# Inverted fluorescence research microscope

**Who and why**
Cell biologists watch living cells from below, in open dishes. They switch between transmitted light and fluorescence without disturbing the cells.

**Goals**
- Carries 76 × 26 mm slides and 35 to 90 mm dishes.
- Places for at least five objectives and six filter sets.
- Image to the eyes, a camera or both; at least 1.5x extra magnification on call.
- Eye spacing 55 to 68 mm.
- Specimen height stays fixed during focusing. The stage carries 20 N and travels at least 100 × 65 mm.
- Focus stroke at least 8 mm; fine focus at most 0.15 mm a turn.
- Focus and stage-travel knobs no higher than 160 mm above the bench.
- Dishes go in under 70 mm of clear height, without losing the illumination settings.
- Filter and magnification units can be exchanged on site with hand tools.

**Limits**
- Bench space 700 wide × 900 deep × 800 mm high, in every position, with camera, without cables.
- Mass at most 40 kg.
- 5 to 40 °C; water spills; wiping with 70% ethanol.
- No direct arc light may reach the user. Opening the arc lamp must cut its supply.

**Must fit**
- RMS objectives, 45 mm from shoulder to specimen, infinity-corrected for a 200 mm tube lens.
- C-mount camera; eyepieces with 30 mm barrels.
- Filters of 25 mm, dichroics of 26 × 36 × 1 mm, lamp filters of 45 mm.
- Our external supplies: halogen 12 V 100 W, mercury short-arc 20 V 100 W.

**Business**
- 400 a year.
- Factory cost at most 9,000 euro; tooling at most 120,000 euro.
- We are an instrument maker with a machine shop. We don't grind glass, and a few fitters do all assembly and alignment.

**Design reasoning**

## What must stay still, and what may move

The specimen may not move in height, so the objectives must. That also keeps the load on the stage out of the focus drive, which lifts only the nosepiece and its carriage, about 19 N by estimate. A rising stage would add its own mass and the user's 20 N.

The knobs must sit below 160 mm, yet the objectives stand above the filter and magnification units. Carrying fine motion past those units is the main mechanical problem.

## Folding the light into the bench space

Parallel light leaves the objective downward and meets the tube lens at the top of the base. A slider below it holds three pieces of glass: one sends everything to the camera on the left, one half, one nothing. The remaining light is folded forward and up to the eyepieces, with two 175 mm relay lenses on the way.

Both lamps are folded too. The halogen filament lies 185 mm behind a mirror at 640 mm. Standing straight above that mirror it would be at 825 mm, over the limit. The arc lamp's path turns right behind the stand. Run straight back, its house would end 225 + 397 = 622 mm behind the optical axis; with eyepieces 365 mm in front, that is 987 mm against 900.

The lamp house hangs far out, with its arc 336 mm right of the axis, so a leg with a levelling foot stands under the arm at 203 mm.

## Two drawers in the parallel beam

Exchangeable units belong where the light is parallel. Two walls on the base carry grooves, and two housings slide in from the left, each held by two screws. The upper one holds the filter sets, the lower one 1.6x and 2x lenses and a clear position.

Six filter cubes on a straight slider would take 6 × 30 = 180 mm, and would reach 165 mm from the axis at either end, 96 mm out of the stand's flank. A turret with eight bays, 164 mm across, stays between the walls. Its rim stands 13 mm out of each flank of the 138 mm stand, so it needs no separate knob.

## Focus that goes round the decks

A rack beside the nosepiece would be simple, but would put its knob above the decks. Instead, the coarse knob at 62 mm turns a spiral cam in the base. A rocker with equal arms of 78 mm carries the rise to a slide outside the right flank. The cam rises 18 mm a turn, so the 10 mm stroke takes 200 degrees. A pin in an arc slot ends it.

The follower is a ball bearing, so that the nosepiece's weight can turn the cam back: 19 N × 18 / 2π = 54 N mm. This closes the gear play. A wave washer at the coarse knob holds the load.

Fine focus sits inside the right coarse knob: four stages of 12 to 44 teeth, 181 to 1, giving 18 / 181 = 0.1 mm a turn. Such a ratio is dangerous at the end stop, where 100 N mm on the fine knob would become 18 N m if the coarse knob is held. The cam therefore sits in a clutch set to slip at 0.6 N m. The last mesh, at 8.8 mm radius, then sees 68 N and is alloy steel on both sides; the mesh before it sees 19 N, which its brass wheel can take: 19 / (2 × 0.4 × 0.3) = 79 N/mm² at the tooth root, against a yield of 124 for even soft C360.

## A stage with its knobs near the table

Knobs on the stage would be about 350 mm up. A stalk brings them down to between 93 and 138 mm, with one shaft inside the other. Each drives a 20-tooth pinion and a rack, 31 mm a turn. Each shaft has its own friction against the stalk, so that one knob doesn't take the other along. The plates run on bought ball tracks, and pins in slots end the travel.

The insert in the stage has a 22 mm hole, for slides and 35 mm dishes. That would show too little of a larger dish, so two more inserts of the same 1 mm sheet are to lie in the box: one with a 45 mm hole for 60 mm dishes, and one with a 75 mm hole for 90 mm dishes.

## Opening the space above the dish

Raising the condenser would also make room, but would lose its setting. The whole pillar tilts back 30 degrees instead, with lamp, diaphragms and condenser together. The worst case is the condenser at its lowest: its rear edge is 154 mm in front of the hinge and 7 mm above it. Tilted, it rises to 154 sin 30° + 7 cos 30° = 83 mm above the hinge, which is 78 mm above the specimen plane. Two 0.6 mm wires lift the condenser, so that one remains if the other breaks.

## Eyes, arc light and spills

The eyepieces swing about a common hinge, and each eye's prism turns on that axis. The path length then stays the same at every spacing, which a pair of sliding eyepieces would not give.

A tube encloses the arc beam up to the shutter. The collector lens slides in a flange 22 mm long, which covers its knob's slot over the whole 6 mm of adjustment; a flange of 18 mm would bare 0.2 mm of the slot at one end. Sheet baffles stand 8.5 mm inside the arc house's vents and lap them by at least 9 mm. Drawing out the burner's section releases an interlock switch. Under the halogen house's air inlets hangs a sheet trough, without which lamp light would fall behind the column. Over the 8 mm down to it, the filament's light slants back 8 × 42 / 40 = 8 mm; the trough reaches 13 mm behind the inlets. A gutter on the nosepiece arm and a raised ring round the turret's beam hole help to keep water off the glass below.

## Metal and tooling for 400 a year

There are twenty aluminium castings. The tooling money leaves 6,000 euro for each even if nothing else needed a tool, which rules out pressure dies. The base is sand cast with one core, and the other nineteen are investment cast. The base is machined all round, the others mainly on their seats. The base holds about 1.4 litres of metal, 3.8 kg. Cut from solid it would start at 13.6 kg; in iron it would weigh 10 kg and take the stand to 42 kg.

Stage plates and slides are milled, and round pieces turned, both mostly in 6061 and anodised against ethanol. Bushes, racks and most small gears are free-cutting brass. Most flat holders and covers are laser cut. The panel, skirt and round plastic knobs are moulded ABS with draft; small caps and handles are sintered PA12, which needs no tool.

Repeated pieces save set-ups. One sprung-ball detent serves eight places, one axle with two 688 bearings serves three, and both sliders are the same piece. All glass, lamps, guides, ball tracks and bearings are bought.

## Order of assembly

The focus drive and first mirror go into the open base, with the cam's clutch already set. Next come the front wall, nose with panel, and rear wall; then the deck plate with the image selector, and both drawers. The focus slide and nosepiece follow, and are dowelled once aligned. Then come the stage, pillar, condenser and halogen lamp, the arc illuminator, and last the camera and viewing head.

## Check against the brief

- **Space:** met. About 620 wide, 790 deep with the pillar back, 720 high.
- **Mass:** met, 35.7 kg; still a lift for two.
- **Objectives and filter sets:** met, six seats and eight bays with six cubes.
- **Image paths and magnification:** met, three paths and up to 2x.
- **Eye spacing:** met, 50 to 76 mm.
- **Focus:** met, 10 mm and 0.1 mm a turn.
- **Stage travel:** met, 114 × 75 mm.
- **Fixed specimen height:** met, as only the nosepiece moves. Carrying 20 N isn't shown: the ball tracks' rated load must be checked. Sag under 20 N is to be tested.
- **Knob height:** met, 138 mm at most.
- **Clear height:** met, 78 mm at worst, with settings kept.
- **Slides and dishes:** met for slides and 35 mm dishes; larger ones await the two further inserts.
- **Exchange on site:** met with hand tools, but the arc illuminator must come off before the upper drawer.
- **Interfaces:** met by RMS seats 45 mm below the specimen, a 200 mm tube lens, C-mount, 30 mm eyepiece sleeves, seats for all the filter sizes, and lamps of the supplies' ratings. Whether the arc lamp's cable and gaps withstand the ignition pulse isn't shown, and must be worked out.
- **Arc light:** missed with the pillar back. Unless the shutter is shut, filtered arc light then leaves the objective upward, with no shield above it. With the pillar up but the condenser raised, light may pass beside the condenser; a shield for this must be designed. The beam must shut itself off as soon as the pillar tilts; fluorescence then goes dark while a dish is changed. How the pillar works a shutter in the beam, and at what tilt that is closed, has still to be worked out. The collector's knob slot is covered at every setting; stray light is to be measured at both ends.
- **Arc supply:** missed in part. The interlock opens when the burner's section is drawn, but not when the lamp house's cap or rear mirror cover is unscrewed, the house is drawn off its collar, or the whole illuminator is taken off the stand, which bares the end of its beam tube. Each of these must also cut the supply before a gap opens. Where the switches for this sit, and how they are wired in series with the first, has still to be worked out.
- **Temperature, spills and ethanol:** to be tested, focus drift above all.
- **Cost and tooling:** not costed; a priced parts list, tool quotes and the fitters' hours are needed first. Castings without pressure dies, repeated pieces and bought optics serve them; the moulds are repaid slowly at this volume.

Two weak spots remain. Raised more than 3.5 − 1.8 = 1.7 mm past focus, the 40x objective can strike an off-centre stage, as can the 20x past 5.2 mm. The focus needs a settable upper stop before release. The long focus slide yields an estimated 0.6 micron a newton, still to be tested.

The shutter worked by the pillar, the shield for light beside the raised condenser and the further switches for the arc supply aren't in the model that follows, and all three hold up its release. The two larger stage inserts aren't in it either; they differ from the one shown only in the hole.

design.py (build123d, millimetres) builds the pieces and their assembly, and ends with product, the parts list, where each made piece names the folder of its shop programs. Its other words: bodies: what moves as one, the first standing still; joins: how the copies of a body hold; joints: a tree, each at 0 in the pose drawn; stops: copies that meet at the end of a range; couples: gears, screws, belts and cables; followers: pushed along until they touch; springs: their two ends; cables: drawn only; order: each copy with the way it comes from, and how far; show: about six seconds of the product at work; carries: the load of its use; yearly: how many are made in a year; spec: the ratings, loads, sizes and flows of such a product; harnesses: wires and cables with their ends, holds and runs, cut to length. Part 1 of 5:

FILE: design.py
"""Inverted fluorescence research microscope with two decks. The datum is the optical axis on the bench."""

from functools import cache
from math import acos, cos, pi, radians, sin, tan

from build123d import *


# Frame
HALF, FRONT, REAR = 69, -152, 135
FLOOR, BASE_TOP, WALL_TOP = 6, 133, 329
BAY_FRONT, BAY_REAR = -137, 97
LOWER_RIB, UPPER_RIB, RIB_HEIGHT, RIB_DEPTH = 186, 253, 10, 4
DECK_PLATE = 128  # underside
SKIRT_STEP, SKIRT_SIDE = 82, 109
CHIN_Y, CHIN_Z, CHIN_FOOT, NOSE_TOP, NOSE_SLOPE = -262, 35, -238, 265, 19
PANEL_WIDTH, PANEL_HEIGHT, PANEL_Z = 98, 122, 105
DIMMER, BUTTON, BOARD_X, BOARD_Y, BOARD_Z = (26, -19), (4, -41), (-32, 38), (-52, -2), -12
DOME, DOME_SHEET, DOME_RISE, DOME_PRELOAD, TAPE, TAPE_SHEET = 14, 0.08, 0.35, 0.05, 20, 0.05  # the lamp button's snap dome
KEY_BORE, KEY_SLEEVE, KEY_SEAT, KEY_TRAVEL = 12, 14.6, -10, DOME_RISE - DOME_PRELOAD  # the sleeve that guides the button
FEET = [(s * x, y) for s in (-1, 1) for x, y in ((56, -190), (56, 40), (150, 194))]

# Light path
# The tube lens focuses on the camera's sensor, or in the base; a pair of like lenses relays that image to the eyepieces
FOLD_Z, RELAY_Y, RELAY_Z, HEAD_LENS_Z, CAMERA_Z = 38, -178, 156, 18.5, 87
LAMP_Y, LAMP_Z, HALOGEN_Z = 225, 240, 640
SPECIMEN, PARFOCAL = 360, 45
STATION, LEVER_Y, SELECTOR_Z, CHANGER_Z, NOTCH_X = 36, -83, 111, 151, -22
SPIGOT, PLAY = 10, 0.05  # length of the round dovetails; what comes off a shaft or lens

# Focus: a spiral cam and a rocker with a roller carry the drive past the decks
KNOB_Y, KNOB_Z = -78, 62
CAM_RADIUS, CAM_LEAD, CAM_BORE, FOCUS_RANGE = 21.5, 18, 13, (-3, 7)
ROCKER_Z, ROCKER_ARM, LIFTING_PIN, ARM_SEAT = 34, 78, 10, 281
FINE_MODULE, FINE_PINION, FINE_WHEEL, FINE_SHIFT, BACKLASH = 0.4, 12, 44, 0.4, 0.04  # four stages, 0.1 mm a turn
LAY = FINE_MODULE * (FINE_PINION + FINE_WHEEL) / 2
REDUCER_Z, REDUCER_STEP, DRUM_Z, DRUM_END, FINE_Z = 84.5, 2.5, 77.1, 94.5, 96.5
TENSION_SPAN, DRAG_Z, PINION_SHANK, OUTPUT_BORE = (69.35, 76.25), 100, 4.03, 7

# Nosepiece, turret and condenser
NOSE_TILT, NOSE_PITCH, NOSE_UNDER, NOSE_TRACK, RMS, RMS_PITCH = 15, 30, -12, 41.5, 20.32, 0.706
TURRET_PITCH, TURRET_RADIUS, TURRET_TRACK, RIM_Z, ROTOR_TOP = 54, 82, 79, 207, 214
CUBE_FOOT, CUBE_FOOT_HEIGHT, CUBE_POST, SHUTTER_TRAVEL, SHUTTER_X = 28, 3, 7, 28, (-16, 20)
HATCH_X, HATCH_HALF, HATCH_OPENING, TURRET_TOP = 74, 30, 24, UPPER_RIB + RIB_HEIGHT - PLAY
HOLDER_Z, CONDENSER_Z, WHEEL_Y, WHEEL_TRACK, CONDENSER_RANGE = 459, 433, 34, 18, (-22, 66)
IRIS_SWING, FIELD_Z, POLARISER_TRAVEL, POLARISER_CLICK = 96, 608, 28, (20, 14)
RING_RADIUS, RING_LEDGE, RING_Z, PLUNGER_LENGTH = 24, HOLDER_Z + 9.5, HOLDER_Z + 5, 10  # the centring ring
RING_WIRE, RING_COIL, RING_SPRING = 0.8, 5.5, 16
CELL_RADIUS, CELL_Z = 11.2, 422.5  # the cells of the phase annuli
BEARING_SEAT, DOWEL_PRESS = 15.99, 0.02  # 16 N7, for 688 bearings; what a hardened dowel's reamer is under size

# Stage
STAGE_HALF, STAGE_FRONT, STAGE_REAR, TRAVEL_X, TRAVEL_Y = 150, -130, 92, 114, 75
MIDDLE_Z, MIDDLE_TOP, TOP_Z, TRACK_HEIGHT = 341.5, 349.5, 350, 6.2
X_TRACKS, Y_TRACK, STAGE_MID = (-118, 80), 126, -19
STALK, STAGE_MODULE, STAGE_PINION = (231, -92), 0.5, 20
X_RACK_Z, Y_RACK_Z, X_STOP, Y_STOP = 333, 351, (0, 50), (-143, STAGE_MID)  # X and Y stop pins
STAGE_PITCH = STAGE_MODULE * STAGE_PINION / 2

# Pillar
PILLAR_HALF, HINGE_Y, HINGE_Z, COLUMN_Z, COLUMN_REAR, TILT = 43, 176, 355, 384, 186, 30
HINGE_GAP, HINGE_LUG, HINGE_BUSH = 26, 25.4, 41  # screwed bushes squeeze two wave washers against the column's lugs
HEAD_HALF, HEAD_FRONT, HEAD_REAR, HEAD_Z, HEAD_TOP = 45, -47, 105, 572, 677
WINCH_Y, WINCH_Z, WINCH_BOSS = -32, 587, 39.2
WINCH_DRUM, WIRE, WIRE_X, PULLEY = 15, 0.6, 12, (131, 572)  # two 7 x 19 wires, on drums and a pulley of 25 times their size
WIRE_Z, DROP = WINCH_Z - WINCH_DRUM / 2, PULLEY[0] + WINCH_DRUM / 2
HOUSE_HALF, HOUSE_REAR, HOUSE_Z, HOUSE_TOP, BULB_Y = 50, 240, 600, 720, 185
FILTER_Y, FILTER_STEP, FILTER_SEAT = 40, 8.5, 652  # four holders in a row

# Illuminator and viewing head
ARM_HALF, ARM_END, ARM_Z, ARM_TOP, LEG_X = 30, 215, 212, 269, 203
ND_X, ND_TRAVEL, ND_TOP, ND_CLICK = (160, 174), 42, 255, 205  # the empty hole leaves the arm before the filter is in the beam
COLLECTOR_X, MERCURY_X, MERCURY_Y, MERCURY_Z, ARC_X = 242, (274, 387), (172, 278), (169, 330), 336
VIEW_HALF, VIEW_DEPTH, VIEW_LENGTH, EYE_RADIUS, EYE_ANGLE, KNUCKLES = 45, 39, 90, 39, 35, (94, 126, 160)
BAFFLE_HALF, BAFFLE_LENGTH, BAFFLE_LEG, BAFFLE_SHEET, BAFFLE_POSTS, STANDOFF = 35.5, 87, 36, 1.5, ((0, -35), (0, 35)), 10  # light traps

SUB = Mode.SUBTRACT
AXES = {"+X": (1, 0, 0), "-X": (-1, 0, 0), "+Y": (0, 1, 0), "-Y": (0, -1, 0), "+Z": (0, 0, 1), "-Z": (0, 0, -1)}


def polar(radius, angle):
    return radius * cos(radians(angle)), radius * sin(radians(angle))


def facing(way, *point):
    """A place at the point whose z axis looks that way."""
    return Location(Plane(point, z_dir=AXES.get(way, way)))


def radial(angle, radius, z):
    return facing((*polar(1, angle), 0), *polar(radius, angle), z)


def nose_front(z):
    return CHIN_Y + (z - CHIN_Z) * tan(radians(NOSE_SLOPE))


FLIP = Rot(180, 0, 0)
PANEL = Location((0, nose_front(PANEL_Z), PANEL_Z), (90 - NOSE_SLOPE, 0, 0))
CHIN = Location(Plane((0, (CHIN_Y + CHIN_FOOT) / 2, (CHIN_Z + FLOOR) / 2), (1, 0, 0), (0, FLOOR - CHIN_Z, CHIN_Y - CHIN_FOOT)))
VIEW = Location((0, -214, 252), (45, 0, 0))
RIGHT, LEFT = Location((0, KNOB_Y, KNOB_Z), (0, 90, 0)), Location((0, KNOB_Y, KNOB_Z), (0, -90, 0))
NOSE = Location((0, 0, SPECIMEN - PARFOCAL), (NOSE_TILT, 0, 0)) * Pos(0, -NOSE_PITCH)
SEATS = [Rot(0, 0, 60 * k) * Pos(0, NOSE_PITCH) * Rot(-NOSE_TILT, 0, 0) for k in range(6)]
TURRET = Pos(0, -TURRET_PITCH)
BAYS = [Rot(0, 0, 45 * k) * Pos(0, TURRET_PITCH) for k in range(8)]
CUBES = [TURRET * bay * Pos(0, 0, LAMP_Z) for bay in BAYS[:6]]
MOUNTS = [Pos(0, 0, FLOOR), Location((0, RELAY_Y, FLOOR), (0, 0, 180))]
RELAY_MIRROR = Location((0, RELAY_Y, 216), (112.5, 0, 0))
PORT = facing("-X", -HALF, 0, CAMERA_Z)
COLLECTOR = Location((COLLECTOR_X, LAMP_Y, LAMP_Z), (25, 0, 0)) * Rot(0, 90, 0) * Rot(0, 0, 180)
HALOGEN = facing("+Y", 0, HEAD_REAR, HALOGEN_Z)
WINCH = [Location((0, WINCH_Y, WINCH_Z), (0, 0, a)) * Rot(0, 90, 0) for a in (0, 180)]
EYES = [Rot(0, 0, EYE_ANGLE), Rot(0, 0, 180 - EYE_ANGLE)]
EYE_RANGE, EYE_PINS = (-21, 15), [radial(EYE_ANGLE - 3, 8, 128), radial(183 - EYE_ANGLE, 8, 98)]  # eyes 50 to 76 apart
EYE_BEAMS, EYE_CEILINGS, DIOPTRE_GAP = (138, 108), (147, 131), 2.5  # right and left, with like lengths of glass; 4 dioptres each way
IRISES = [Pos(0, 0, FIELD_Z), Pos(0, 0, CONDENSER_Z + 0.5)]
IRIS_LEVER = radial(-90 - IRIS_SWING / 2, 0, 4)
AXLES = [NOSE * Pos(0, 0, NOSE_UNDER - 0.5), TURRET * Pos(0, 0, ROTOR_TOP + 1) * FLIP, Pos(0, WHEEL_Y, CONDENSER_Z) * FLIP]
DETENTS = [NOSE * Pos(NOSE_TRACK, 0, NOSE_UNDER) * FLIP, TURRET * Pos(*polar(TURRET_TRACK, 157.5), RIM_Z),
           Pos(NOTCH_X, 0, SELECTOR_Z + 7), Pos(NOTCH_X, 0, CHANGER_Z) * FLIP, Pos(0, WHEEL_Y + WHEEL_TRACK, CONDENSER_Z - 0.5),
           Pos(*POLARISER_CLICK, 488) * FLIP, *[Pos(x, ND_CLICK, ND_TOP) for x in ND_X]]
NOTCH, BALL_Z, DETENT_BORE, DETENT_WIRE, DETENT_COIL, DETENT_LENGTH = 2.8, 1.43, 4.02, 0.45, 3.8, 7.6  # sprung 4 mm balls
LAYS = [polar(LAY, 0), polar(LAY, 60)]
# Where each pinion and its wheel stand, and the line between them, from the fine shaft to the cam tube
MESHES = [((0, 0), LAYS[0], 0), (LAYS[0], LAYS[1], 120), (LAYS[1], LAYS[0], 300), (LAYS[0], (0, 0), 180)]
PINIONS = [RIGHT * Location((*a, REDUCER_Z + (3 - k) * REDUCER_STEP), (0, 0, line)) for k, (a, b, line) in enumerate(MESHES)]
WHEELS = [RIGHT * Location((*b, REDUCER_Z + (3 - k) * REDUCER_STEP), (0, 0, line + 180 / FINE_WHEEL)) for k, (a, b, line) in enumerate(MESHES)]

# Linear guides: rail width, height, length, hole pitch; block width, length, overall height, hole spacing
SMALL_GUIDE, LARGE_GUIDE = (9, 6.5, 132, 20, 20, 40, 10, (15, 16)), (15, 10, 110, 40, 32, 59, 16, (25, 25))
SELECTOR_GUIDE, CHANGER_GUIDE = Location((30, 0, DECK_PLATE), (0, 180, 0)), Pos(30, 0, CHANGER_Z - 10)
CONDENSER_GUIDE = Location((0, 152, 470), (90, 0, 0))
CONDENSER_BLOCK = CONDENSER_GUIDE * Pos(0, -25)
FOCUS_GUIDE = Location(Plane((77, ROCKER_ARM, 205), (0, 1, 0), (1, 0, 0)))
FOCUS_BLOCK = FOCUS_GUIDE * Pos(0, 17)
X_WAYS = [Location((0, y, MIDDLE_Z - TRACK_HEIGHT), (0, 0, a)) for y, a in zip(X_TRACKS, (90, -90))]
Y_WAYS = [Location((s * Y_TRACK, STAGE_MID, MIDDLE_TOP), (0, 0, a)) for s, a in ((-1, 180), (1, 0))]
TRACK_HOLES = (-75, 0, 75)
CENTRING, PLUNGER = [radial(a, RING_RADIUS + 16, RING_Z) for a in (202.5, 337.5)], radial(90, RING_RADIUS, RING_Z)
WHEEL_PLACES = [Rot(0, 0, 270 + 72 * k) * Pos(WHEEL_Y, 0, CELL_Z) for k in range(5)]
CELLS = [Pos(0, WHEEL_Y) * place for place in WHEEL_PLACES[1:4]]
CELL_SPRING = radial(180, CELL_RADIUS, 6.8)
STAGE_LOCKS = [facing("-Z", -85, 62, MIDDLE_Z - 16.3), Pos(-143, 45, MIDDLE_TOP + 16.3)]
ARM_DOWELS = [facing("+X", 81, ROCKER_ARM + y, ARM_SEAT) for y in (-17, 17)]
POST_DOWELS = [facing("+X", HALF - 8, 118, z) for z in (168, 218)]
SOCKET_PINS = [facing("-Y", 316, MERCURY_Y[0] + 8, z) for z in (215, 266)]
BAFFLES = [Pos(331.5, 226.5, MERCURY_Z[0] + 15) * FLIP, Pos(331.5, 226.5, 343), Pos(0, 190, HOUSE_TOP - 14)]
BAFFLE_WALLS = (5, 4, 4)
FINGER_NOTCH = TURRET * Rot(0, 0, -31) * Location(Plane((TURRET_RADIUS - 2, 0, 238.5), (0, 1, 0), (1, 0, 0)))
REFLECTOR, DAMPER = facing("+X", MERCURY_X[1], LAMP_Y, LAMP_Z), Pos(0, REAR + 7, COLUMN_Z)
HINGE_SIDES = [Location((0, HINGE_Y, HINGE_Z), (0, a, 0)) for a in (-90, 90)]
SLEEVES, SEAT_ANGLES = [VIEW * eye * Pos(EYE_RADIUS, 0, KNUCKLES[2]) for eye in EYES], (-105, 0, 105)
ARC_KNOBS = [facing("-Y", 327, 142, z) for z in (263, 317)]
GUARD_SCREW, CELL_SCREW = facing("+X", 60, -48, 281), COLLECTOR * radial(0, 38.3, 10)
CARRIER_Y, CLAMP_Y, CATHODE_Z, ANODE_Z = (158.5, 163.5), 213.5, LAMP_Z + 38, LAMP_Z - 36
BURNER_SEAT = LAMP_Z + 42 - CATHODE_Z
ARC_SEAT, ARC_WIRE, ARC_COIL, ARC_LENGTH = 4, 0.7, 6.5, 12.5  # the centring springs
GLANDS, SOCKET = [facing("+X", HOUSE_HALF, 224, HOUSE_Z + 18), facing("-Y", 357, 150, 258)], facing("+Y", -20, REAR, 60)
BOARD_POSTS = [(-27, -47), (33, -47), (-27, -7), (12, -7)]
STOP_PIN = RIGHT * Pos(-12.5, 0, 41)


def thread(male, d, pitch, begin, end, place=Location()):
    """A male thread runs from its shoulder to its tip."""
    ends = [[round(v, 4) for v in (place * Pos(0, 0, z)).position] for z in (begin, end)]
    return {"male": male, "d": d, "pitch": pitch, "from": ends[0], "to": ends[1]}


def detent_thread(place, length):
    return thread(False, 8, 1, 0.5, length, place)


OBJECTIVES = {"Objective 10x": (9, 24), "Objective 20x": (7, 26), "Objective 40x": (3.5, 26), "Objective 4x": (17, 24)}  # working distance, barrel
THREADS = {
    "Deck plate": [thread(False, 8, 1, 10, 15, DETENTS[2])],
    "Changer tray": [thread(False, 8, 1, 10, 17, DETENTS[3])],
    "Turret housing": [detent_thread(DETENTS[1], 15), thread(False, 6, 1, 0, -9, AXLES[1])],
    "Nosepiece arm": [detent_thread(DETENTS[0], 26), thread(False, 6, 1, 0, -9, AXLES[0]), thread(False, 4, 0.7, -4, -22, GUARD_SCREW)],
    "Condenser plate": [detent_thread(DETENTS[4], 13.5), thread(False, 6, 1, 0, -13, AXLES[2]), thread(False, 30, 1, CONDENSER_Z + 8.5, CONDENSER_Z + 16)],
    "Condenser front": [thread(False, 30, 1, 414, 420.5)],
    "Condenser neck": [thread(True, 30, 1, 10, 17.4)],
    "Condenser barrel": [thread(True, 30, 1, 0, 6)],
    "Condenser holder": [thread(False, 4, 0.7, -2, -15.5, place) for place in CENTRING],
    "Polariser housing": [thread(False, 8, 1, 0.2, 17, DETENTS[5])],
    "Illuminator arm": [detent_thread(place, ARM_TOP - ND_TOP) for place in DETENTS[6:]],
    "Stage base": [thread(False, 4, 0.7, -3.8, -15.8, STAGE_LOCKS[0])],
    "Stage top": [thread(False, 4, 0.7, -5.8, -15.8, STAGE_LOCKS[1])],
    "Hinge block": [thread(False, 22, 1, HINGE_GAP, PILLAR_HALF - 1.5, side) for side in HINGE_SIDES],
    "Hinge bush": [thread(True, 22, 1, HINGE_GAP, HINGE_BUSH)],
    "Cam hub": [thread(True, 12, 1, 35.5, 26.5)],
    "Mirror cell": [thread(False, 3, 0.5, 5, -1)],
    "Socket section": [thread(False, 16, 1.5, 0, -4, GLANDS[1])],
    "Burner carrier": [thread(False, 4, 0.7, -16.5, -21.5, place) for place in ARC_KNOBS],
    "Lens cell": [thread(False, 4, 0.7, 11, 23, radial(0, 0, 10))],
    "Detent body": [thread(True, 8, 1, 0.5, 14.5)],
    "Axle": [thread(True, 6, 1, 0.1, -7)],
    "Nosepiece disc": [thread(False, RMS, RMS_PITCH, 0, -15.5, seat) for seat in SEATS],  # RMS nosepiece
    "Nosepiece cap": [thread(True, RMS, RMS_PITCH, 0, -4.5)],
    "Focus bush": [thread(True, 16, 1, HALF, 75.8)],
    "Tension ring": [thread(False, 16, 1, *TENSION_SPAN)],
    "Camera adapter": [thread(True, 25.4, 0.794, 46, 50)],  # C-mount male
    "Lamp head": [thread(False, 12, 1, WINCH_BOSS, HEAD_HALF, side) for side in WINCH],
    "Winch bush": [thread(True, 12, 1, HEAD_HALF, 39)],
    "Head body": [thread(False, 20, 1, VIEW_LENGTH - 8, VIEW_LENGTH)],
    "Hinge tube": [thread(True, 20, 1, VIEW_LENGTH, VIEW_LENGTH - 8), thread(False, 12, 1, 149, 159.5)],
    "Hinge cap": [thread(True, 12, 1, 159.5, 151)],
    "Eyepiece seat": [thread(False, 30, 1, 0, -9)],
    "Eyepiece sleeve": [thread(True, 30, 1, 0, -8)],
    "Dioptre ring": [thread(True, 30, 1, DIOPTRE_GAP, -6)],
    "Upper leg": [thread(False, 8, 1.25, 145, 159), thread(False, 6, 1, ARM_Z - 3, ARM_Z - 18)],
    "Lower leg": [thread(True, 8, 1.25, 145, 157), thread(False, 6, 1, 21, 41)],
    "Levelling foot": [thread(True, 6, 1, 9, 33)],
    "Burner clamp": [thread(True, 4, 0.7, 0, -7), thread(False, 4, 0.7, 12, 22)],
    "Anode clamp": [thread(False, 4, 0.7, 12, 22)],
    "Lever knob": [thread(False, 3, 0.5, 0, 6)],
    "Base": [thread(False, 16, 1.5, 0, -14, SOCKET)],
    "Halogen house": [thread(False, 12, 1.5, 0, -4, GLANDS[0])],
}


# Features


def start(axis, span):
    low, high = sorted(span)
    return {"X": Plane.YZ.offset(low), "Y": Plane.XZ.offset(-high), "Z": Plane.XY.offset(low)}[axis], high - low


def prism(axis, corners, span, r=0, mode=Mode.ADD, taper=0, at=Location()):
    """An outline across the axis, extruded over the span. A corner's third number is its radius."""
    plane, length = start(axis, span)
    with BuildSketch(plane) as outline:
        Polygon(*[c[:2] for c in corners], align=None)
        for corner in corners:
            if radius := (*corner[2:], r)[0]:
                fillet(outline.vertices().sort_by_distance(corner[:2])[0], radius)
    extrude(at * outline.sketch, length, dir=Plane(at * plane.location).z_dir, taper=taper, mode=mode)


def block(x, y, z, r=0, axis="Z", **how):
    """A box between limits (one number: that far to each side), its edges along the axis rounded."""
    x, y, z = [s if isinstance(s, tuple) else (-s, s) for s in (x, y, z)]
    u, v, span = {"X": (y, z, x), "Y": (x, z, y), "Z": (x, y, z)}[axis]
    prism(axis, [(u[0], v[0]), (u[1], v[0]), (u[1], v[1]), (u[0], v[1])], span, r, **how)


def rods(axis, centres, d, span, mode=Mode.ADD, taper=0):
    plane, length = start(axis, span)
    with BuildSketch(plane) as circles:
        with Locations(*centres):
            Circle(d / 2)
    extrude(circles.sketch, length, taper=taper, mode=mode)


def bosses(axis, places, side, span):
    """Leaves a square boss round each place in a hollow that is being taken away."""
    for place in places:
        x, y, z = [span if name == axis else (v - side / 2, v + side / 2) for name, v in zip("XYZ", place.position)]
        block(x, y, z, 2, axis, mode=SUB)


def slot(axis, a, b, width, span, mode=SUB):
    plane, length = start(axis, span)
    with BuildSketch(plane) as outline:
        SlotCenterPoint(((a[0] + b[0]) / 2, (a[1] + b[1]) / 2), b, width)
    extrude(outline.sketch, length, mode=mode)


def turned(*profile, at=(Location(),), mode=Mode.ADD):
    """A profile of (diameter, z) revolved about z."""
    with BuildSketch(Plane.XZ) as section:
        Polygon(*[(d / 2, z) for d, z in profile], align=None)
    add([place * Solid.revolve(section.sketch.face(), 360, Axis.Z) for place in at], mode=mode)


def stepped(z, *steps):
    """The profile of a solid of steps (diameter, up to z)."""
    profile = [(0, z)]
    for d, end in steps:
        profile += [(d, profile[-1][1]), (d, end)]
    return *profile, (0, profile[-1][1])


def holes(places, z, *steps):
    turned(*stepped(z, *steps), at=places, mode=SUB)


def bore(z, *steps):
    holes([Location()], z, *steps)


def flutes(count, diameter, cutter, depth, span):
    rods("Z", [polar((diameter + cutter) / 2 - depth, 360 / count * (k + 0.5)) for k in range(count)], cutter, span, SUB)


def dovetail(d, shoulder=0):
    """A round dovetail under the shoulder, for a clamp screw."""
    tip = shoulder - SPIGOT
    turned((0, shoulder), (d - 3, shoulder), (d - 3, tip + 3.5), (d - PLAY, tip + 2), (d - PLAY, tip), (0, tip))


def threads(name):
    """The piece's threads at their major diameter; a male one has a relief at its shoulder and a chamfer at its tip."""
    for t in THREADS[name]:
        d, pitch, way = t["d"], t["pitch"], Vector(t["to"]) - Vector(t["from"])
        place, length, core = [Location(Plane(t["from"], z_dir=way))], way.length, d - 1.4 * pitch
        if t["male"]:
            turned((0, 0), (core, 0), (core, 1.6 * pitch), (d, 1.6 * pitch), (d, length - 0.7 * pitch), (core, length), (0, length), at=place)
        else:
            holes(place, 0, (d, length))


def flank(module, teeth, shift):
    """Radius and half angle of an involute tooth at its root, foot, middle and tip."""
    pitch, angle = module * teeth / 2, radians(20)
    base, root, tip = pitch * cos(angle), pitch + (shift - 1.25) * module, pitch + (shift + 1) * module
    thick = module * (pi / 2 + 2 * shift * tan(angle)) - BACKLASH
    roll = lambda a: tan(a) - a
    foot = max(base, root + 0.2 * module)
    return [(r, (thick / 2 / pitch + roll(angle) - roll(acos(base / max(r, foot)))) * 180 / pi) for r in (root, foot, (foot + tip) / 2, tip)]


def gear(module, teeth, span, shift=0):
    side = flank(module, teeth, shift)
    tooth = [(r, -a) for r, a in side] + side[::-1]
    prism("Z", [polar(r, 360 * k / teeth + a) for k in range(teeth) for r, a in tooth], span)


def rack_gaps(half_count, span):
    """Cuts the gaps of a rack whose pitch line is the x axis and whose teeth look to +y."""
    m, slope = STAGE_MODULE, tan(radians(20))
    root, tip = pi * m / 4 - 1.25 * m * slope + BACKLASH / 2, pi * m / 4 + m * slope + BACKLASH / 2
    gap = [(-tip, m), (-root, -1.25 * m), (root, -1.25 * m), (tip, m)]
    line = [(k * pi * m + x, y) for k in range(-half_count, half_count + 1) for x, y in gap]
    prism("Z", [*line, (line[-1][0], 2), (line[0][0], 2)], span, mode=SUB)


# Screws

PITCH = {3: 0.5, 4: 0.7, 5: 0.8, 6: 1}
CLEARANCE = {3: 3.4, 4: 4.5, 5: 5.5, 6: 6.6}
HEADS = {"ISO4762": {3: (5.5, 3, 2.5), 4: (7, 4, 3), 5: (8.5, 5, 4), 6: (10, 6, 5)},  # across, high, key
         "ISO7380": {3: (5.7, 1.65, 2), 4: (7.6, 2.2, 2.5), 6: (10.5, 3.23, 4)},
         "ISO10642": {3: (6.72, 0, 2), 4: (8.96, 0, 2.5)},
         "ISO4026": {3: (3, 0, 1.5), 4: (4, 0, 2)}}
SCREWS = {}


class Screws:
    """Like screws: their places (under the head, z outward), the length they pass through, and how deep they are sunk."""

    def __init__(self, name, standard, places, grip=0, sunk=0):
        self.standard, self.places, self.grip, self.sunk = standard, places, grip, sunk
        self.kind, size = standard.split()
        self.d, self.length = map(int, size[1:].split("x"))
        SCREWS[name] = self

    def within(self, frame):
        return [frame.inverse() * place for place in self.places]

    def clear(self, frame=Location()):
        head, hole = HEADS[self.kind][self.d][0], CLEARANCE[self.d]
        holes(self.within(frame), -self.grip, (hole, 0), *[(max(round(head + 0.9), 6.5), self.sunk)] * bool(self.sunk))
        if self.kind == "ISO10642":
            turned((0, 0), (head, 0), (0, -head / 2), at=self.within(frame), mode=SUB)

    def tap(self, frame=Location(), through=0):
        pitch, top = PITCH[self.d], self.sunk if self.kind == "ISO4026" else -self.grip
        if through:
            holes(self.within(frame), top - through, (self.d, top))
        else:
            spare = 1.75 * pitch if self.kind == "ISO4026" else pitch
            end = -self.length - 2 * spare
            core, *rest = stepped(end - 2 * spare, (self.d - pitch, end), (self.d, top))
            turned((0, core[1] - 0.3 * (self.d - pitch) * (self.kind == "ISO4026")), *rest, at=self.within(frame), mode=SUB)

    def copies(self):
        return [place * make_screw(self.kind, self.d, self.length) for place in self.places]


def on_block(place, guide, grip):
    (across, along), top = guide[7], guide[6]
    return [place * Pos(x * across / 2, y * along / 2, top + grip) for x in (-1, 1) for y in (-1, 1)]


def on_rail(place):
    return [place * Pos(0, y, 3) for y in (-60, 40, 60)]


def on_tracks(ways, side, z, turn=Location()):
    return [way * Pos(4 * side, y, z) * turn for way in ways for y in TRACK_HOLES]


deck_screws = Screws("Deck plate screw", "ISO10642 M4x12", [Pos(s * x, y, BASE_TOP) for x, y in ((14, -129), (56, 62)) for s in (-1, 1)], 5)
front_screws = Screws("Front wall screw", "ISO4762 M5x20", [facing("-Y", x, FRONT - 10, z) for x in (-30, 30) for z in (107, 121)], 10)
rear_screws = Screws("Rear wall screw", "ISO4762 M6x25", [Pos(x, 112, BASE_TOP + 12) for x in (-48, 48)], 12)
nose_low_screws = Screws("Nose lower screw", "ISO4762 M5x20", [facing("+Y", x, FRONT + 12, 26) for x in (-47, 47)], 12)
nose_top_screws = Screws("Nose upper screw", "ISO4762 M5x20", [facing("+Y", x, BAY_FRONT - 6, 240) for x in (-52, 52)], 9, 6)
chin_screws = Screws("Chin screw", "ISO10642 M3x6", [CHIN * Pos(x, 0) for x in (-25, 25)], 2)
panel_screws = Screws("Panel screw", "ISO10642 M3x6", [PANEL * Pos(x, 14, 0.2) for x in (-34, 34)], 2.2)
relay_screws = Screws("Relay screw", "ISO4762 M4x16", [facing("+Y", 0, BAY_FRONT - 6, z) for z in (212, 230)], 9, 6)
outrigger_screws = Screws("Outrigger screw", "ISO4762 M6x30", [facing("+Y", x, REAR + 18, 19) for x in (-25, 25)], 18, 17)
mount_screws = Screws("Mirror mount screw", "ISO10642 M3x10", [m * Pos(x, 0, -3.5) * FLIP for m in MOUNTS for x in (-23, 23)], 3.5)
port_screws = Screws("Port screw", "ISO10642 M4x12", [PORT * Pos(*polar(33.5, a), 5) for a in (0, 120, 240)], 5)
adapter_screw = Screws("Adapter clamp screw", "ISO4026 M4x8", [PORT * radial(90, 26.5, 41)], sunk=1)
skirt_screws = Screws("Skirt screw", "ISO4762 M3x10", [facing("+X", HALF + 3, y, z) for y, z in ((-11, 20), (-11, 80), (48, 20), (48, 118))], 3)
post_screws = Screws("Post screw", "ISO4762 M5x20", [facing("+X", HALF + 10, 118, z) for z in (150, 236)], 10, 6)
focus_rail_screws = Screws("Focus rail screw", "ISO4762 M3x12", [FOCUS_GUIDE * Pos(0, y, 5.5) for y in (-40, 0, 40)], 5.5)
focus_block_screws = Screws("Focus block screw", "ISO4762 M3x12", on_block(FOCUS_BLOCK, LARGE_GUIDE, 8), 8, 5)
arm_screws = Screws("Nosepiece arm screw", "ISO4762 M5x20", [facing("+X", 101, ROCKER_ARM + y, ARM_SEAT) for y in (-8, 8)], 8, 5)
cover_screws = Screws("Focus cover screw", "ISO7380 M3x8", [facing("-Y", 80, 36, z) for z in (150, 185, 220, 255)], 1.5)
cover_rear_screws = Screws("Focus cover rear screw", "ISO7380 M3x8", [facing("+Y", 80, REAR, z) for z in (165, 250)], 1.5)
reducer_screws = Screws("Reducer screw", "ISO10642 M3x8", [RIGHT * Pos(*polar(18, a), FINE_Z - 0.1) for a in (130, 210, 290)], 1.9)
tension_screw = Screws("Tension screw", "ISO4026 M3x6", [RIGHT * radial(45, 28, 72.8)], sunk=1)
cam_screw = Screws("Cam screw", "ISO4026 M4x6", [RIGHT * radial(135, 10, 52)], sunk=1)
hub_screw = Screws("Hub screw", "ISO4026 M4x16", [LEFT * radial(90, 20, 85)], sunk=4)
fine_screws = Screws("Fine knob screw", "ISO4026 M3x16", [side * radial(75, 17.26, 109) for side in (RIGHT, LEFT)], sunk=2)
selector_rail_screws = Screws("Selector rail screw", "ISO4762 M3x8", on_rail(SELECTOR_GUIDE), 3)
selector_screws = Screws("Selector screw", "ISO4762 M3x10", on_block(SELECTOR_GUIDE, SMALL_GUIDE, 7), 7)
changer_rail_screws = Screws("Changer rail screw", "ISO4762 M3x8", on_rail(CHANGER_GUIDE), 3)
changer_screws = Screws("Changer screw", "ISO4762 M3x10", on_block(CHANGER_GUIDE, SMALL_GUIDE, 7), 7)
lever_screws = Screws("Slider knob screw", "ISO4762 M3x25", [facing("+X", 78, LEVER_Y, z + 3.5) for z in (SELECTOR_Z, CHANGER_Z)], 20, 4)
lid_screws = Screws("Changer lid screw", "ISO7380 M3x8", [Pos(x, y, LOWER_RIB + 11.45) for x in (-40, 40) for y in (-131, 91)], 1.5)
lower_deck_screws, upper_deck_screws = [Screws(name, "ISO4762 M4x12", [facing("-X", -HALF - 5, y, z + RIB_HEIGHT / 2) for y in (-146.5, 108)], 5)
                                        for name, z in (("Lower deck screw", LOWER_RIB), ("Upper deck screw", UPPER_RIB))]
cube_screws = Screws("Cube screw", "ISO4026 M3x6", [TURRET * bay * facing("+X", 21, 11, ROTOR_TOP + CUBE_POST / 2) for bay in BAYS], sunk=1)
hatch_screw = Screws("Hatch screw", "ISO7380 M3x10", [TURRET * facing("+X", HATCH_X + 5, 0, TURRET_TOP - 3)], 5)
shutter_screws = Screws("Shutter screw", "ISO7380 M4x10", [facing("+Y", x, 34.9, 222) for x in SHUTTER_X], 3.9)
stage_screws = Screws("Stage screw", "ISO4762 M5x16", [Pos(x, y, WALL_TOP + 6) for x in (-50, 50) for y in (-140, 112)], 6, 6)
x_fixed_screws = Screws("X way screw", "ISO4762 M3x8", on_tracks(X_WAYS, -1, -3, FLIP), 3, 3.3)
x_moving_screws = Screws("X runner screw", "ISO10642 M3x12", on_tracks(X_WAYS, 1, TRACK_HEIGHT + 8), 8)
y_fixed_screws = Screws("Y way screw", "ISO10642 M3x12", on_tracks(Y_WAYS, -1, -8, FLIP), 8)
y_moving_screws = Screws("Y runner screw", "ISO7380 M3x8", on_tracks(Y_WAYS, 1, TRACK_HEIGHT + 2.5), 2.5, 1.8)
x_gib_screws = Screws("X gib screw", "ISO4026 M3x4", [facing("-Y", x, STAGE_FRONT, 338) for x in (-85, 85)])  # the gib screws take the play out of the tracks
y_gib_screws = Screws("Y gib screw", "ISO4026 M3x16", [facing("-X", -STAGE_HALF, STAGE_MID + y, 352.8) for y in TRACK_HOLES[::2]])
x_rack_screws = Screws("X rack screw", "ISO7380 M3x10", [facing("-Z", x, STALK[1] - 10, WALL_TOP) for x in (108, 130)], 4)
y_rack_screws = Screws("Y rack screw", "ISO10642 M3x12", [Pos(STALK[0] - 9.5, STALK[1] + y, SPECIMEN + 7) for y in (-30, 30)], 7)
wing_screws = Screws("Stage wing screw", "ISO10642 M3x12", [Pos(143, y, SPECIMEN + 7) for y in (-120, -88, -56)], 7)
shoe_screws = Screws("Rack shoe screw", "ISO10642 M3x16", [Pos(*STALK) * Pos(x, y, MIDDLE_TOP) for x, y in ((0, -19.5), (-8, 12.5), (8, 12.5))], 8)
y_knob_screw = Screws("Y knob screw", "ISO4026 M3x10", [Pos(*STALK) * radial(270, 12.01, 102)], sunk=1)
x_knob_screw = Screws("X knob screw", "ISO4026 M3x10", [Pos(*STALK) * radial(90, 14, 128)], sunk=1)
hinge_screws = Screws("Hinge block screw", "ISO4762 M6x25", [facing("+Y", x, REAR + 14, z) for x in (-16, 16) for z in (292, 320)], 14)
back_screws = Screws("Column cover screw", "ISO7380 M3x8", [facing("+Y", x, COLUMN_REAR + 1.5, z) for x in (-32, 32) for z in (430, 545)], 1.5)
lift_rail_screws = Screws("Condenser rail screw", "ISO4762 M3x8", on_rail(CONDENSER_GUIDE), 3)
holder_screws = Screws("Holder screw", "ISO4762 M3x12", on_block(CONDENSER_BLOCK, SMALL_GUIDE, 9), 9)
neck_screw = Screws("Condenser clamp screw", "ISO4026 M4x10", [radial(270, 28.5, RING_Z)])
annulus_screws = Screws("Annulus screw", "ISO4026 M3x8", [cell * radial(a, CELL_RADIUS + 7, 3) for cell in CELLS for a in (-35, 35)], sunk=2)
condenser_screws = Screws("Condenser screw", "ISO10642 M3x20", [Pos(x, -14, CONDENSER_Z + 13) for x in (-31, 31)], 13)
polariser_screws = Screws("Polariser screw", "ISO10642 M3x35", [Pos(s * 20, -s * 25, 497.5) for s in (-1, 1)], 26.5)
head_screws = Screws("Head screw", "ISO10642 M4x25", [facing("-Z", x, y, HEAD_Z - 15) for x in (-36, 36) for y in (80, 97)], 15)
floor_screws = Screws("Head floor screw", "ISO10642 M3x10", [facing("-Z", x, 22, HEAD_Z - 3) for x in (-37, 37)], 3)
field_screws = Screws("Field tube screw", "ISO10642 M3x10", [facing("-Z", 0, y, HEAD_Z - 3) for y in (-22.5, 22.5)], 3)
drum_screws = Screws("Winch drum screw", "ISO4026 M3x6", [side * radial(0, 9, 35) for side in WINCH], sunk=1)
halogen_clamp = Screws("Halogen clamp screw", "ISO4026 M4x20", [facing("-X", -42.5, HEAD_REAR - 5, HALOGEN_Z)], sunk=2.5)
halogen_screws = Screws("Halogen collar screw", "ISO4762 M3x12", [facing("+Y", x, REAR + 5, HALOGEN_Z) for x in (-25, 25)], 5)
house_screws = Screws("Halogen cover screw", "ISO7380 M3x8", [facing("+Y", x, HOUSE_REAR + 1.5, z) for x in (-44, 44) for z in (HOUSE_Z + 6, HOUSE_TOP - 6)], 1.5)
lampholder_screws = Screws("Lampholder screw", "ISO4762 M3x10", [Pos(x, BULB_Y, HOUSE_Z + 10) for x in (-12, 12)], 6)
inlet_screws = Screws("Inlet baffle screw", "ISO7380 M3x8", [facing("-Z", x, 218, HOUSE_Z - 1.5) for x in (-43, 43)], 1.5)
flange_screws = Screws("Illuminator screw", "ISO4762 M5x16", [facing("+Y", x, REAR + 7, LAMP_Z) for x in (-37, 37)], 7)
arm_floor_screws = Screws("Illuminator floor screw", "ISO10642 M3x10", [facing("-Z", x, y, ARM_Z - 3) for x, y in ((-24, 160), (24, 160), (100, 201), (100, 249), (209, 202), (209, 248))], 3)
leg_screw = Screws("Leg screw", "ISO7380 M6x16", [Pos(LEG_X, LAMP_Y, ARM_Z)], 3)
collar_screws = Screws("Collar screw", "ISO4762 M4x16", [facing("+X", ARM_END + 11, LAMP_Y, LAMP_Z + z) for z in (-22.5, 22.5)], 11, 6)
collar_clamp = Screws("Collar clamp screw", "ISO4026 M4x10", [COLLECTOR * radial(40, 36.5, -5)], sunk=2)
collector_screws = Screws("Collector screw", "ISO4762 M4x12", [facing("+X", MERCURY_X[0] + 5, LAMP_Y + y, LAMP_Z) for y in (-31, 31)], 5)
cap_screws = Screws("Mercury cap screw", "ISO4762 M4x25", [Pos(x, y, MERCURY_Z[1] + 18) for x, y in ((285, 184), (378, 269))], 18, 10)
section_screws = Screws("Socket section screw", "ISO4762 M4x20", [facing("-Y", x, MERCURY_Y[0] - 12, z) for x in (316, 366) for z in (190, 291)], 12, 10)
reflector_screws = Screws("Reflector screw", "ISO4762 M3x10", [facing("+X", MERCURY_X[1] + 5, y, z) for y in (205, 258) for z in (196, 312)], 5, 5)
pull_screw = Screws("Mirror pull screw", "ISO10642 M3x10", [REFLECTOR * Pos(0, 0, 10)], 4)
push_screws = Screws("Mirror push screw", "ISO4026 M3x5", [REFLECTOR * Pos(*polar(12, a), 10) for a in (0, 120, 240)])
floor_baffle_screws, cap_baffle_screws, roof_baffle_screws = [
    Screws(f"{name} baffle screw", "ISO10642 M3x12", [baffle * Pos(*p, STANDOFF + wall) for p in BAFFLE_POSTS], wall) for name, baffle, wall in zip(("Floor", "Cap", "Roof"), BAFFLES, BAFFLE_WALLS)]
carrier_screws = Screws("Carrier screw", "ISO4762 M4x10", [facing("+Y", 368, CARRIER_Y[1] + 0.85, 310)], 5.85)
earth_screw = Screws("Earth screw", "ISO4762 M4x8", [facing("+Y", ARC_X, 162.8, 185)], 0.8)
terminal_screws = Screws("Terminal screw", "ISO4762 M3x6", [facing("+X", ARC_X + 7.8, CLAMP_Y + 3.8, z) for z in (CATHODE_Z, ANODE_Z)], 0.8)
post_foot_screws = Screws("Insulator screw", "ISO7380 M4x12", [facing("-Y", ARC_X, CARRIER_Y[0], CATHODE_Z)], 5)
interlock_screw = Screws("Interlock screw", "ISO4762 M3x16", [facing("+Y", 355, 170, z) for z in (213, 222.5)], 10)
burner_screws = Screws("Burner screw", "ISO4026 M4x6", [facing("+Y", ARC_X, LAMP_Y + 6 + cap / 2, z) for cap, z in ((7.5, CATHODE_Z), (9, ANODE_Z))], sunk=1)
view_clamp = Screws("Head clamp screw", "ISO4026 M4x20", [VIEW * radial(0, 43.5, -5)], sunk=2)
view_screws = Screws("Head dovetail screw", "ISO10642 M3x12", [VIEW * Pos(*polar(30, 90 * k)) * FLIP for k in range(4)], 5)
seat_screws = Screws("Collimating screw", "ISO4026 M3x6", [sleeve * radial(a, 23, -4) for sleeve in SLEEVES for a in SEAT_ANGLES], sunk=1)
prism_cover_screws = Screws("Prism cover screw", "ISO10642 M3x8", [VIEW * eye * Pos(EYE_RADIUS, y, KNUCKLES[0]) * FLIP for eye in EYES for y in (-17, 17)], 2)


# Standard and bought parts


@cache
def make_screw(kind, d, length):
    head, high, key = HEADS[kind][d]
    crown = {"ISO4762": [(head, 0), (head, 0.9 * high), (0.9 * head, high)], "ISO7380": [(head, 0), (head, 0.15 * high), (0.8 * head, 0.6 * high), (1.2 * key, high)],
             "ISO10642": [(head, 0)], "ISO4026": []}[kind]
    with BuildPart() as part:
        turned((0, -length), (0.8 * d, -length), (d, 0.1 * d - length), (d, (d - head) / 2 if kind == "ISO10642" else 0), *crown, (0, high))
        prism("Z", [polar(key / 2 / cos(pi / 6), 60 * k) for k in range(6)], (high - 0.4 * d, high), mode=SUB)
    return part.part


@cache
def make_round(z, *steps, hole=0):
    """A plain round part of steps (diameter, up to z): washers, bushes, glands, lenses, filters."""
    with BuildPart() as part:
        turned(*stepped(z, *steps))
        if hole:
            bore(z, (hole, steps[-1][1]))
    return part.part


def make_lens(d, low, high):
    return make_round(low, (d - PLAY, high))


def make_wave_washer(size):
    """Drawn flat, in a gap that is less than its free height"""
    hole, outside = {4: (4.3, 9), 6: (6.4, 12), 8: (8.4, 16), 10: (10.5, 20), 12: (13, 24), 16: (17, 30)}[size]
    return make_round(0, (outside, 0.5), hole=hole)


def make_dowel(d, length):
    with BuildPart() as part:
        turned((0, 0), (0.8 * d, 0), (d, 0.1 * d), (d, length - 0.1 * d), (0.8 * d, length), (0, length))
    return part.part


def make_clip(groove, outside, thickness, gap):
    with BuildPart() as part:
        add(make_round(0, (outside, thickness), hole=groove))
        block((0, outside), gap / 2, 2, mode=SUB)
    return part.part


@cache
def make_glass(width, length, thickness):
    """A mirror with its working face at z = 0, or a prism without its inner 45 degree face"""
    with BuildPart() as part:
        block(width / 2, length / 2, (-thickness, 0))
    return part.part


def make_fold_mirror():
    with BuildPart() as part:
        with BuildSketch():
            Ellipse(14, 20)
        extrude(amount=-3)
    return part.part


def make_eye_prism():
    """Its 45 degree face lies on the binocular's hinge axis, and it turns with its eye."""
    with BuildPart() as part:
        rods("Z", [(0, 0)], 14, (-7, 7))
        block((0, 19), 7, 7)
    return part.part


def rail_section(guide, play):
    w, h = guide[0] / 2 + play, guide[1] + play
    side = [(w, 0), (w, h - 3.2), (w - 0.8, h - 2.4), (w, h - 1.6), (w, h)]
    return side + [(-x, z) for x, z in side[::-1]]


@cache
def make_rail(guide):
    _, height, length, pitch = guide[:4]
    reach = int(length / 2 // pitch)
    with BuildPart() as part:
        prism("Y", rail_section(guide, 0), (-length / 2, length / 2))
        holes([Pos(0, k * pitch) for k in range(-reach, reach + 1)], 0, (3.5, 3 if height < 10 else 5.5), (6, height))
    return part.part


@cache
def make_guide_block(guide):
    width, length, top = guide[4:7]
    with BuildPart() as part:
        block(width / 2, length / 2, (2, top))
        prism("Y", rail_section(guide, 0.05), (-length, length), mode=SUB)
        holes(on_block(Location(), guide, 0), -0.3 * top - 0.5, (3, 0))
    return part.part


@cache
def make_track(length, runner):
    """One half of a ball track"""
    with BuildPart() as part:
        if runner:
            prism("Y", [(8, 0.3), (8, TRACK_HEIGHT), (0.05, TRACK_HEIGHT), (0.05, 4.6), (-1.45, 3.1), (0.05, 1.6), (0.05, 0.3)], (-length / 2, length / 2))
        else:
            prism("Y", [(-8, 0), (-8, 5.9), (0, 5.9), (0, 4.6), (-1.5, 3.1), (0, 1.6), (0, 0)], (-length / 2, length / 2))
        rods("Z", [(4 if runner else -4, y) for y in TRACK_HOLES], 3, (0, TRACK_HEIGHT), SUB)
    return part.part


def make_thumb_screw(length=20):
    with BuildPart() as part:
        turned(*stepped(-length, (4, 0), (8, 3), (12, 16)))
        flutes(14, 12, 1.6, 0.4, (3, 16))
    return part.part


def make_objective(working_distance, barrel):
    """RMS thread, 45 from shoulder to specimen."""
    tip = PARFOCAL - working_distance
    with BuildPart() as part:
        turned((0, -4.5), (RMS, -4.5), (RMS, 0), (barrel, 0), (barrel, 9), (barrel - 1, 9), (barrel - 1, tip - 7), (11, tip), (7, tip), (7, tip - 0.6), (0, tip - 0.6))
        bore(-4.5, (14, 4))
    return part.part


def make_eyepiece():
    """30 mm barrel."""
    with BuildPart() as part:
        turned((0, -20), (29.95, -20), (29.95, 0), (36, 0), (36, 16), (41, 21), (42, 27), (39, 29), (27, 29), (24, 25), (14, 26.2), (0, 26.6))
        bore(-20, (24, -4))
    return part.part


def make_camera():
    """C-mount, 17.526 from its face to the sensor."""
    with BuildPart() as part:
        turned((0, 0), (78, 0), (83, 2), (83, 21), (82, 21), (82, 28), (83, 28), (82, 58), (76, 63), (0, 63))
        bore(0, (25.4, 5), (22, 17.526))
    return part.part


def make_iris_case():
    with BuildPart() as part:
        turned((28, 0), (44 - PLAY, 0), (44 - PLAY, 8), (28, 8), (28, 6.55), (38.1, 6.55), (38.1, 1.45), (28, 1.45))
        edge = IRIS_SWING / 2 + 4.52
        prism("Z", [(0, 0), polar(40, -90 - edge), (0, -40), polar(40, edge - 90)], (2.3, 5.7), mode=SUB)
    return part.part


def make_iris_ring():
    """The ring with its blades"""
    with BuildPart() as part:
        turned((0, 3.9), (28, 3.9), (28, 1.5), (38, 1.5), (38, 6.5), (28, 6.5), (28, 4.1), (0, 4.1))
        prism("Z", [polar(12, 30 * k) for k in range(12)], (0, 8), mode=SUB)
        holes([IRIS_LEVER], 14.3, (3, 20))
    return part.part

def make_lampholder():
    """G6.35"""
    with BuildPart() as part:
        slot("Z", (-12, 0), (12, 0), 10, (0, 6), Mode.ADD)
        rods("Z", [(0, 0)], 17, (0, 14))
        rods("Z", [(-3.175, 0), (3.175, 0)], 1.25, (6, 14), SUB)
        rods("Z", [(-12, 0), (12, 0)], 3.4, (0, 6), SUB)
    return part.part


def make_bulb():
    with BuildPart() as part:
        turned((0, 8), (9, 8), (11.5, 12), (11.5, 28), (7, 33), (2, 35), (0, 35))
        block(5, 1.6, (0, 9))
        rods("Z", [(-3.175, 0), (3.175, 0)], 1.25, (-7.5, 0))
    return part.part


def make_burner():
    """Caps SFa7.5-2 above and SFa9-2 below."""
    side = lambda cap: [(cap, 42), (cap, 28), (6, 28), (6, 8), (9, 5), (10, 2)]
    with BuildPart() as part:
        turned((0, 42), *side(7.5), *[(d, -z) for d, z in side(9)[::-1]], (0, -42))
    return part.part


def make_insulator():
    with BuildPart() as part:
        rods("Z", [(0, 0)], 12, (0, 50))
        bore(0, (4, 9))
        bore(41, (4, 50))
    return part.part


def make_potentiometer():
    with BuildPart() as part:
        block(4.9, 5.5, (0, 6.5))
        bore(2, (6.1, 6.5))
    return part.part


def make_potentiometer_shaft():
    with BuildPart() as part:
        rods("Z", [(0, 0)], 6, (2.05, 21))
        block((1.5, 3), 3, (13.5, 21), mode=SUB)
    return part.part


def make_socket():
    """M12 panel socket, screwed in with M16 x 1.5."""
    with BuildPart() as part:
        turned(*stepped(-14, (16, 0), (20, 3), (15, 10)))
        bore(1, (12, 10))
    return part.part


def make_interlock():
    """The house presses its plunger; drawing the socket section opens the circuit"""
    with BuildPart() as part:
        block((350, 365), (160, 170), (208, 232))
        rods("Y", [(362, 226)], 3, (170, MERCURY_Y[0]))
        interlock_screw.clear()
    return part.part


def make_foot():
    with BuildPart() as part:
        turned((0, 0), (20, 0), (16.8, -FLOOR), (0, -FLOOR))
    return part.part


def make_clutch_nut():
    with BuildPart() as part:
        prism("Z", [polar(9 / cos(pi / 6), 60 * k) for k in range(6)], (0, 6))
        turned((12, 0), (18, 0), (21, 0.87), (21, 5.13), (18, 6), (12, 6), mode=Mode.INTERSECT)
    return part.part


def make_damper():
    """Catches the last 8 degrees of the pillar's fall"""
    with BuildPart() as part:
        rods("Z", [(0, 0)], 8, (-27, -1))
        bore(-13, (2.1, -1))
    return part.part


def make_tapping_screw():
    with BuildPart() as part:
        turned((0, -9.5), (0.6, -9.5), (2.9, -7.2), (2.9, 0), (5.5, 0), (5.5, 1.4), (3.6, 2.4), (0, 2.4))
    return part.part


def make_drag_ring():
    with BuildPart() as part:
        Torus(3.5, 0.75)
    return part.part


def make_ball():
    with BuildPart() as part:
        Sphere(2)
    return part.part


# Frame


def base_casting():
    with BuildPart() as part:
        block(HALF, (FRONT, REAR), (FLOOR, BASE_TOP))
        with BuildPart(mode=SUB) as hollow:
            wall = [(61, 103, 6), (39, 103, 6), (39, 121, 6)]
            ends = [(22, -140, 4), (22, -122, 3), (-22, -122, 3), (-22, -140, 4)]
            prism("Z", [(61, -140, 6), *wall, *[(-x, y, r) for x, y, r in wall[::-1]], (-61, -140, 6), *ends[::-1]], (FLOOR + 8, BASE_TOP))
            fillet(hollow.edges().group_by(Axis.Z)[0], 2.5)
        for x in ((-HALF, -50), (50, HALF)):
            block(x, (55, 69), (113, BASE_TOP))
    return part.part


def make_base():
    with BuildPart() as part:
        add(base_casting())
        block(65, (BAY_FRONT, BAY_REAR), (DECK_PLATE, BASE_TOP), 7, mode=SUB)
        rods("X", [(KNOB_Y, KNOB_Z)], 14, (-HALF, HALF), SUB)
        rods("X", [(0, ROCKER_Z)], 12, (0, HALF), SUB)
        rods("X", [(ROCKER_ARM, ROCKER_Z + sum(FOCUS_RANGE) / 2)], 24, (0, HALF), SUB)
        holes([STOP_PIN], 0, (4 - DOWEL_PRESS, 30))
        lever_slot(SELECTOR_Z)
        block((HALF - 4, HALF), (-4, 32), (119, 127), 2.5, "X", mode=SUB)
        rods("X", [(0, CAMERA_Z)], 36, (-HALF, 0), SUB)
        rods("Y", [(0, FOLD_Z), (-40, 70)], 24, (FRONT, -115), SUB)
        threads("Base")
        rods("Z", [(0, 0)], 36, (FLOOR, 20), SUB)
        nose_low_screws.clear()
        front_screws.tap(through=12)
        port_screws.tap(through=8)
        for screws in (deck_screws, rear_screws, outrigger_screws, mount_screws, skirt_screws):
            screws.tap()
    return part.part


def lever_slot(z):
    """With an engraved tick over each of the lever's three positions."""
    slot("X", (LEVER_Y - STATION - 3.5, z + 3.5), (LEVER_Y + STATION + 3.5, z + 3.5), 6, (55, HALF))
    for k in (-1, 0, 1):
        slot("X", (LEVER_Y + k * STATION, z + 12), (LEVER_Y + k * STATION, z + 20), 1.2, (HALF - 0.6, HALF))


def deck_grooves(y):
    for z in (LOWER_RIB, UPPER_RIB):
        block(HALF, y, (z, z + RIB_HEIGHT), mode=SUB)


def make_deck_plate():
    """Lifts out between the walls once the lower deck is drawn"""
    with BuildPart() as part:
        block(64.8, (BAY_FRONT + 0.2, BAY_REAR - 0.2), (DECK_PLATE, BASE_TOP), 7)
        bore(DECK_PLATE, (30, DECK_PLATE + 2), (26, BASE_TOP))
        deck_screws.clear()
        selector_rail_screws.tap()
        threads("Deck plate")
    return part.part


def front_wall_casting():
    with BuildPart() as part:
        prism("X", [(FRONT, BASE_TOP), (BAY_FRONT, BASE_TOP), (BAY_FRONT, 266, 2), (-105, 266, 4), (-105, WALL_TOP), (FRONT, WALL_TOP)], (-HALF, HALF))
        block(38, (FRONT - 10, FRONT), (98, 148))
        block(57, (BAY_FRONT, -105), (276, 313), 6, "Y", mode=SUB)
    return part.part


def make_front_wall():
    with BuildPart() as part:
        add(front_wall_casting())
        deck_grooves((BAY_FRONT - RIB_DEPTH, BAY_FRONT))
        for screws in (front_screws, nose_top_screws, relay_screws):
            screws.clear()
        for screws in (stage_screws, lower_deck_screws, upper_deck_screws):
            screws.tap()
    return part.part


def rear_wall_casting():
    with BuildPart() as part:
        block(HALF, (BAY_REAR, REAR), (BASE_TOP, WALL_TOP))
        block(57, (BAY_REAR, REAR - 10), (BASE_TOP + 12, 312), 3, "Y", mode=SUB)
    return part.part


def make_rear_wall():
    with BuildPart() as part:
        add(rear_wall_casting())
        deck_grooves((BAY_REAR, BAY_REAR + RIB_DEPTH))
        rods("Y", [(0, LAMP_Z), (0, LAMP_Z - 65)], 40, (BAY_REAR, REAR), SUB)
        rear_screws.clear()
        holes(POST_DOWELS, -1, (4, 8))
        for screws in (stage_screws, lower_deck_screws, upper_deck_screws, post_screws, hinge_screws, flange_screws):
            screws.tap()
    return part.part


@cache
def nose_casting():
    with BuildPart() as part:
        prism("X", [(FRONT, FLOOR), (FRONT, NOSE_TOP), (nose_front(NOSE_TOP), NOSE_TOP), (CHIN_Y, CHIN_Z), (CHIN_FOOT, FLOOR)], (-HALF, HALF))
        prism("Z", [(-HALF, FRONT), (HALF, FRONT), (HALF - 3, CHIN_Y - 1), (3 - HALF, CHIN_Y - 1)], (0, NOSE_TOP), mode=Mode.INTERSECT)
        fillet([e for e in part.edges() if abs(e.center().X) > 60 and e.center().Y < FRONT - 20 and e.bounding_box().size.Z > 20], 8)
        prism("Z", [(-VIEW_HALF, -VIEW_DEPTH, 4), (VIEW_HALF, -VIEW_DEPTH, 4), (VIEW_HALF, VIEW_DEPTH), (-VIEW_HALF, VIEW_DEPTH)], (-80, 0), at=VIEW)
        block(HALF, (FRONT, 0), (0, 400), mode=SUB)
        with BuildPart(mode=SUB):
            block(VIEW_HALF - 5, VIEW_DEPTH - 5, (-90, -12), at=VIEW)
            block(HALF, (CHIN_Y, 0), (NOSE_TOP - 6, 400), mode=SUB)
            side = [(FRONT, FLOOR + 6), (FRONT, NOSE_TOP - 6), (nose_front(NOSE_TOP - 6) + 7, NOSE_TOP - 6, 3), (CHIN_Y + 7.7, CHIN_Z + 2, 3), (CHIN_FOOT + 4, FLOOR + 6, 3)]
            prism("X", side, (-61, 61))
            for x in (-1, 1):
                slot("Y", (47 * x, 26), (47 * x, FLOOR), 12, (CHIN_Y, FRONT))
                slot("Y", (52 * x, 240), (HALF * x, 240), 12, (CHIN_Y, FRONT))
    return part.part
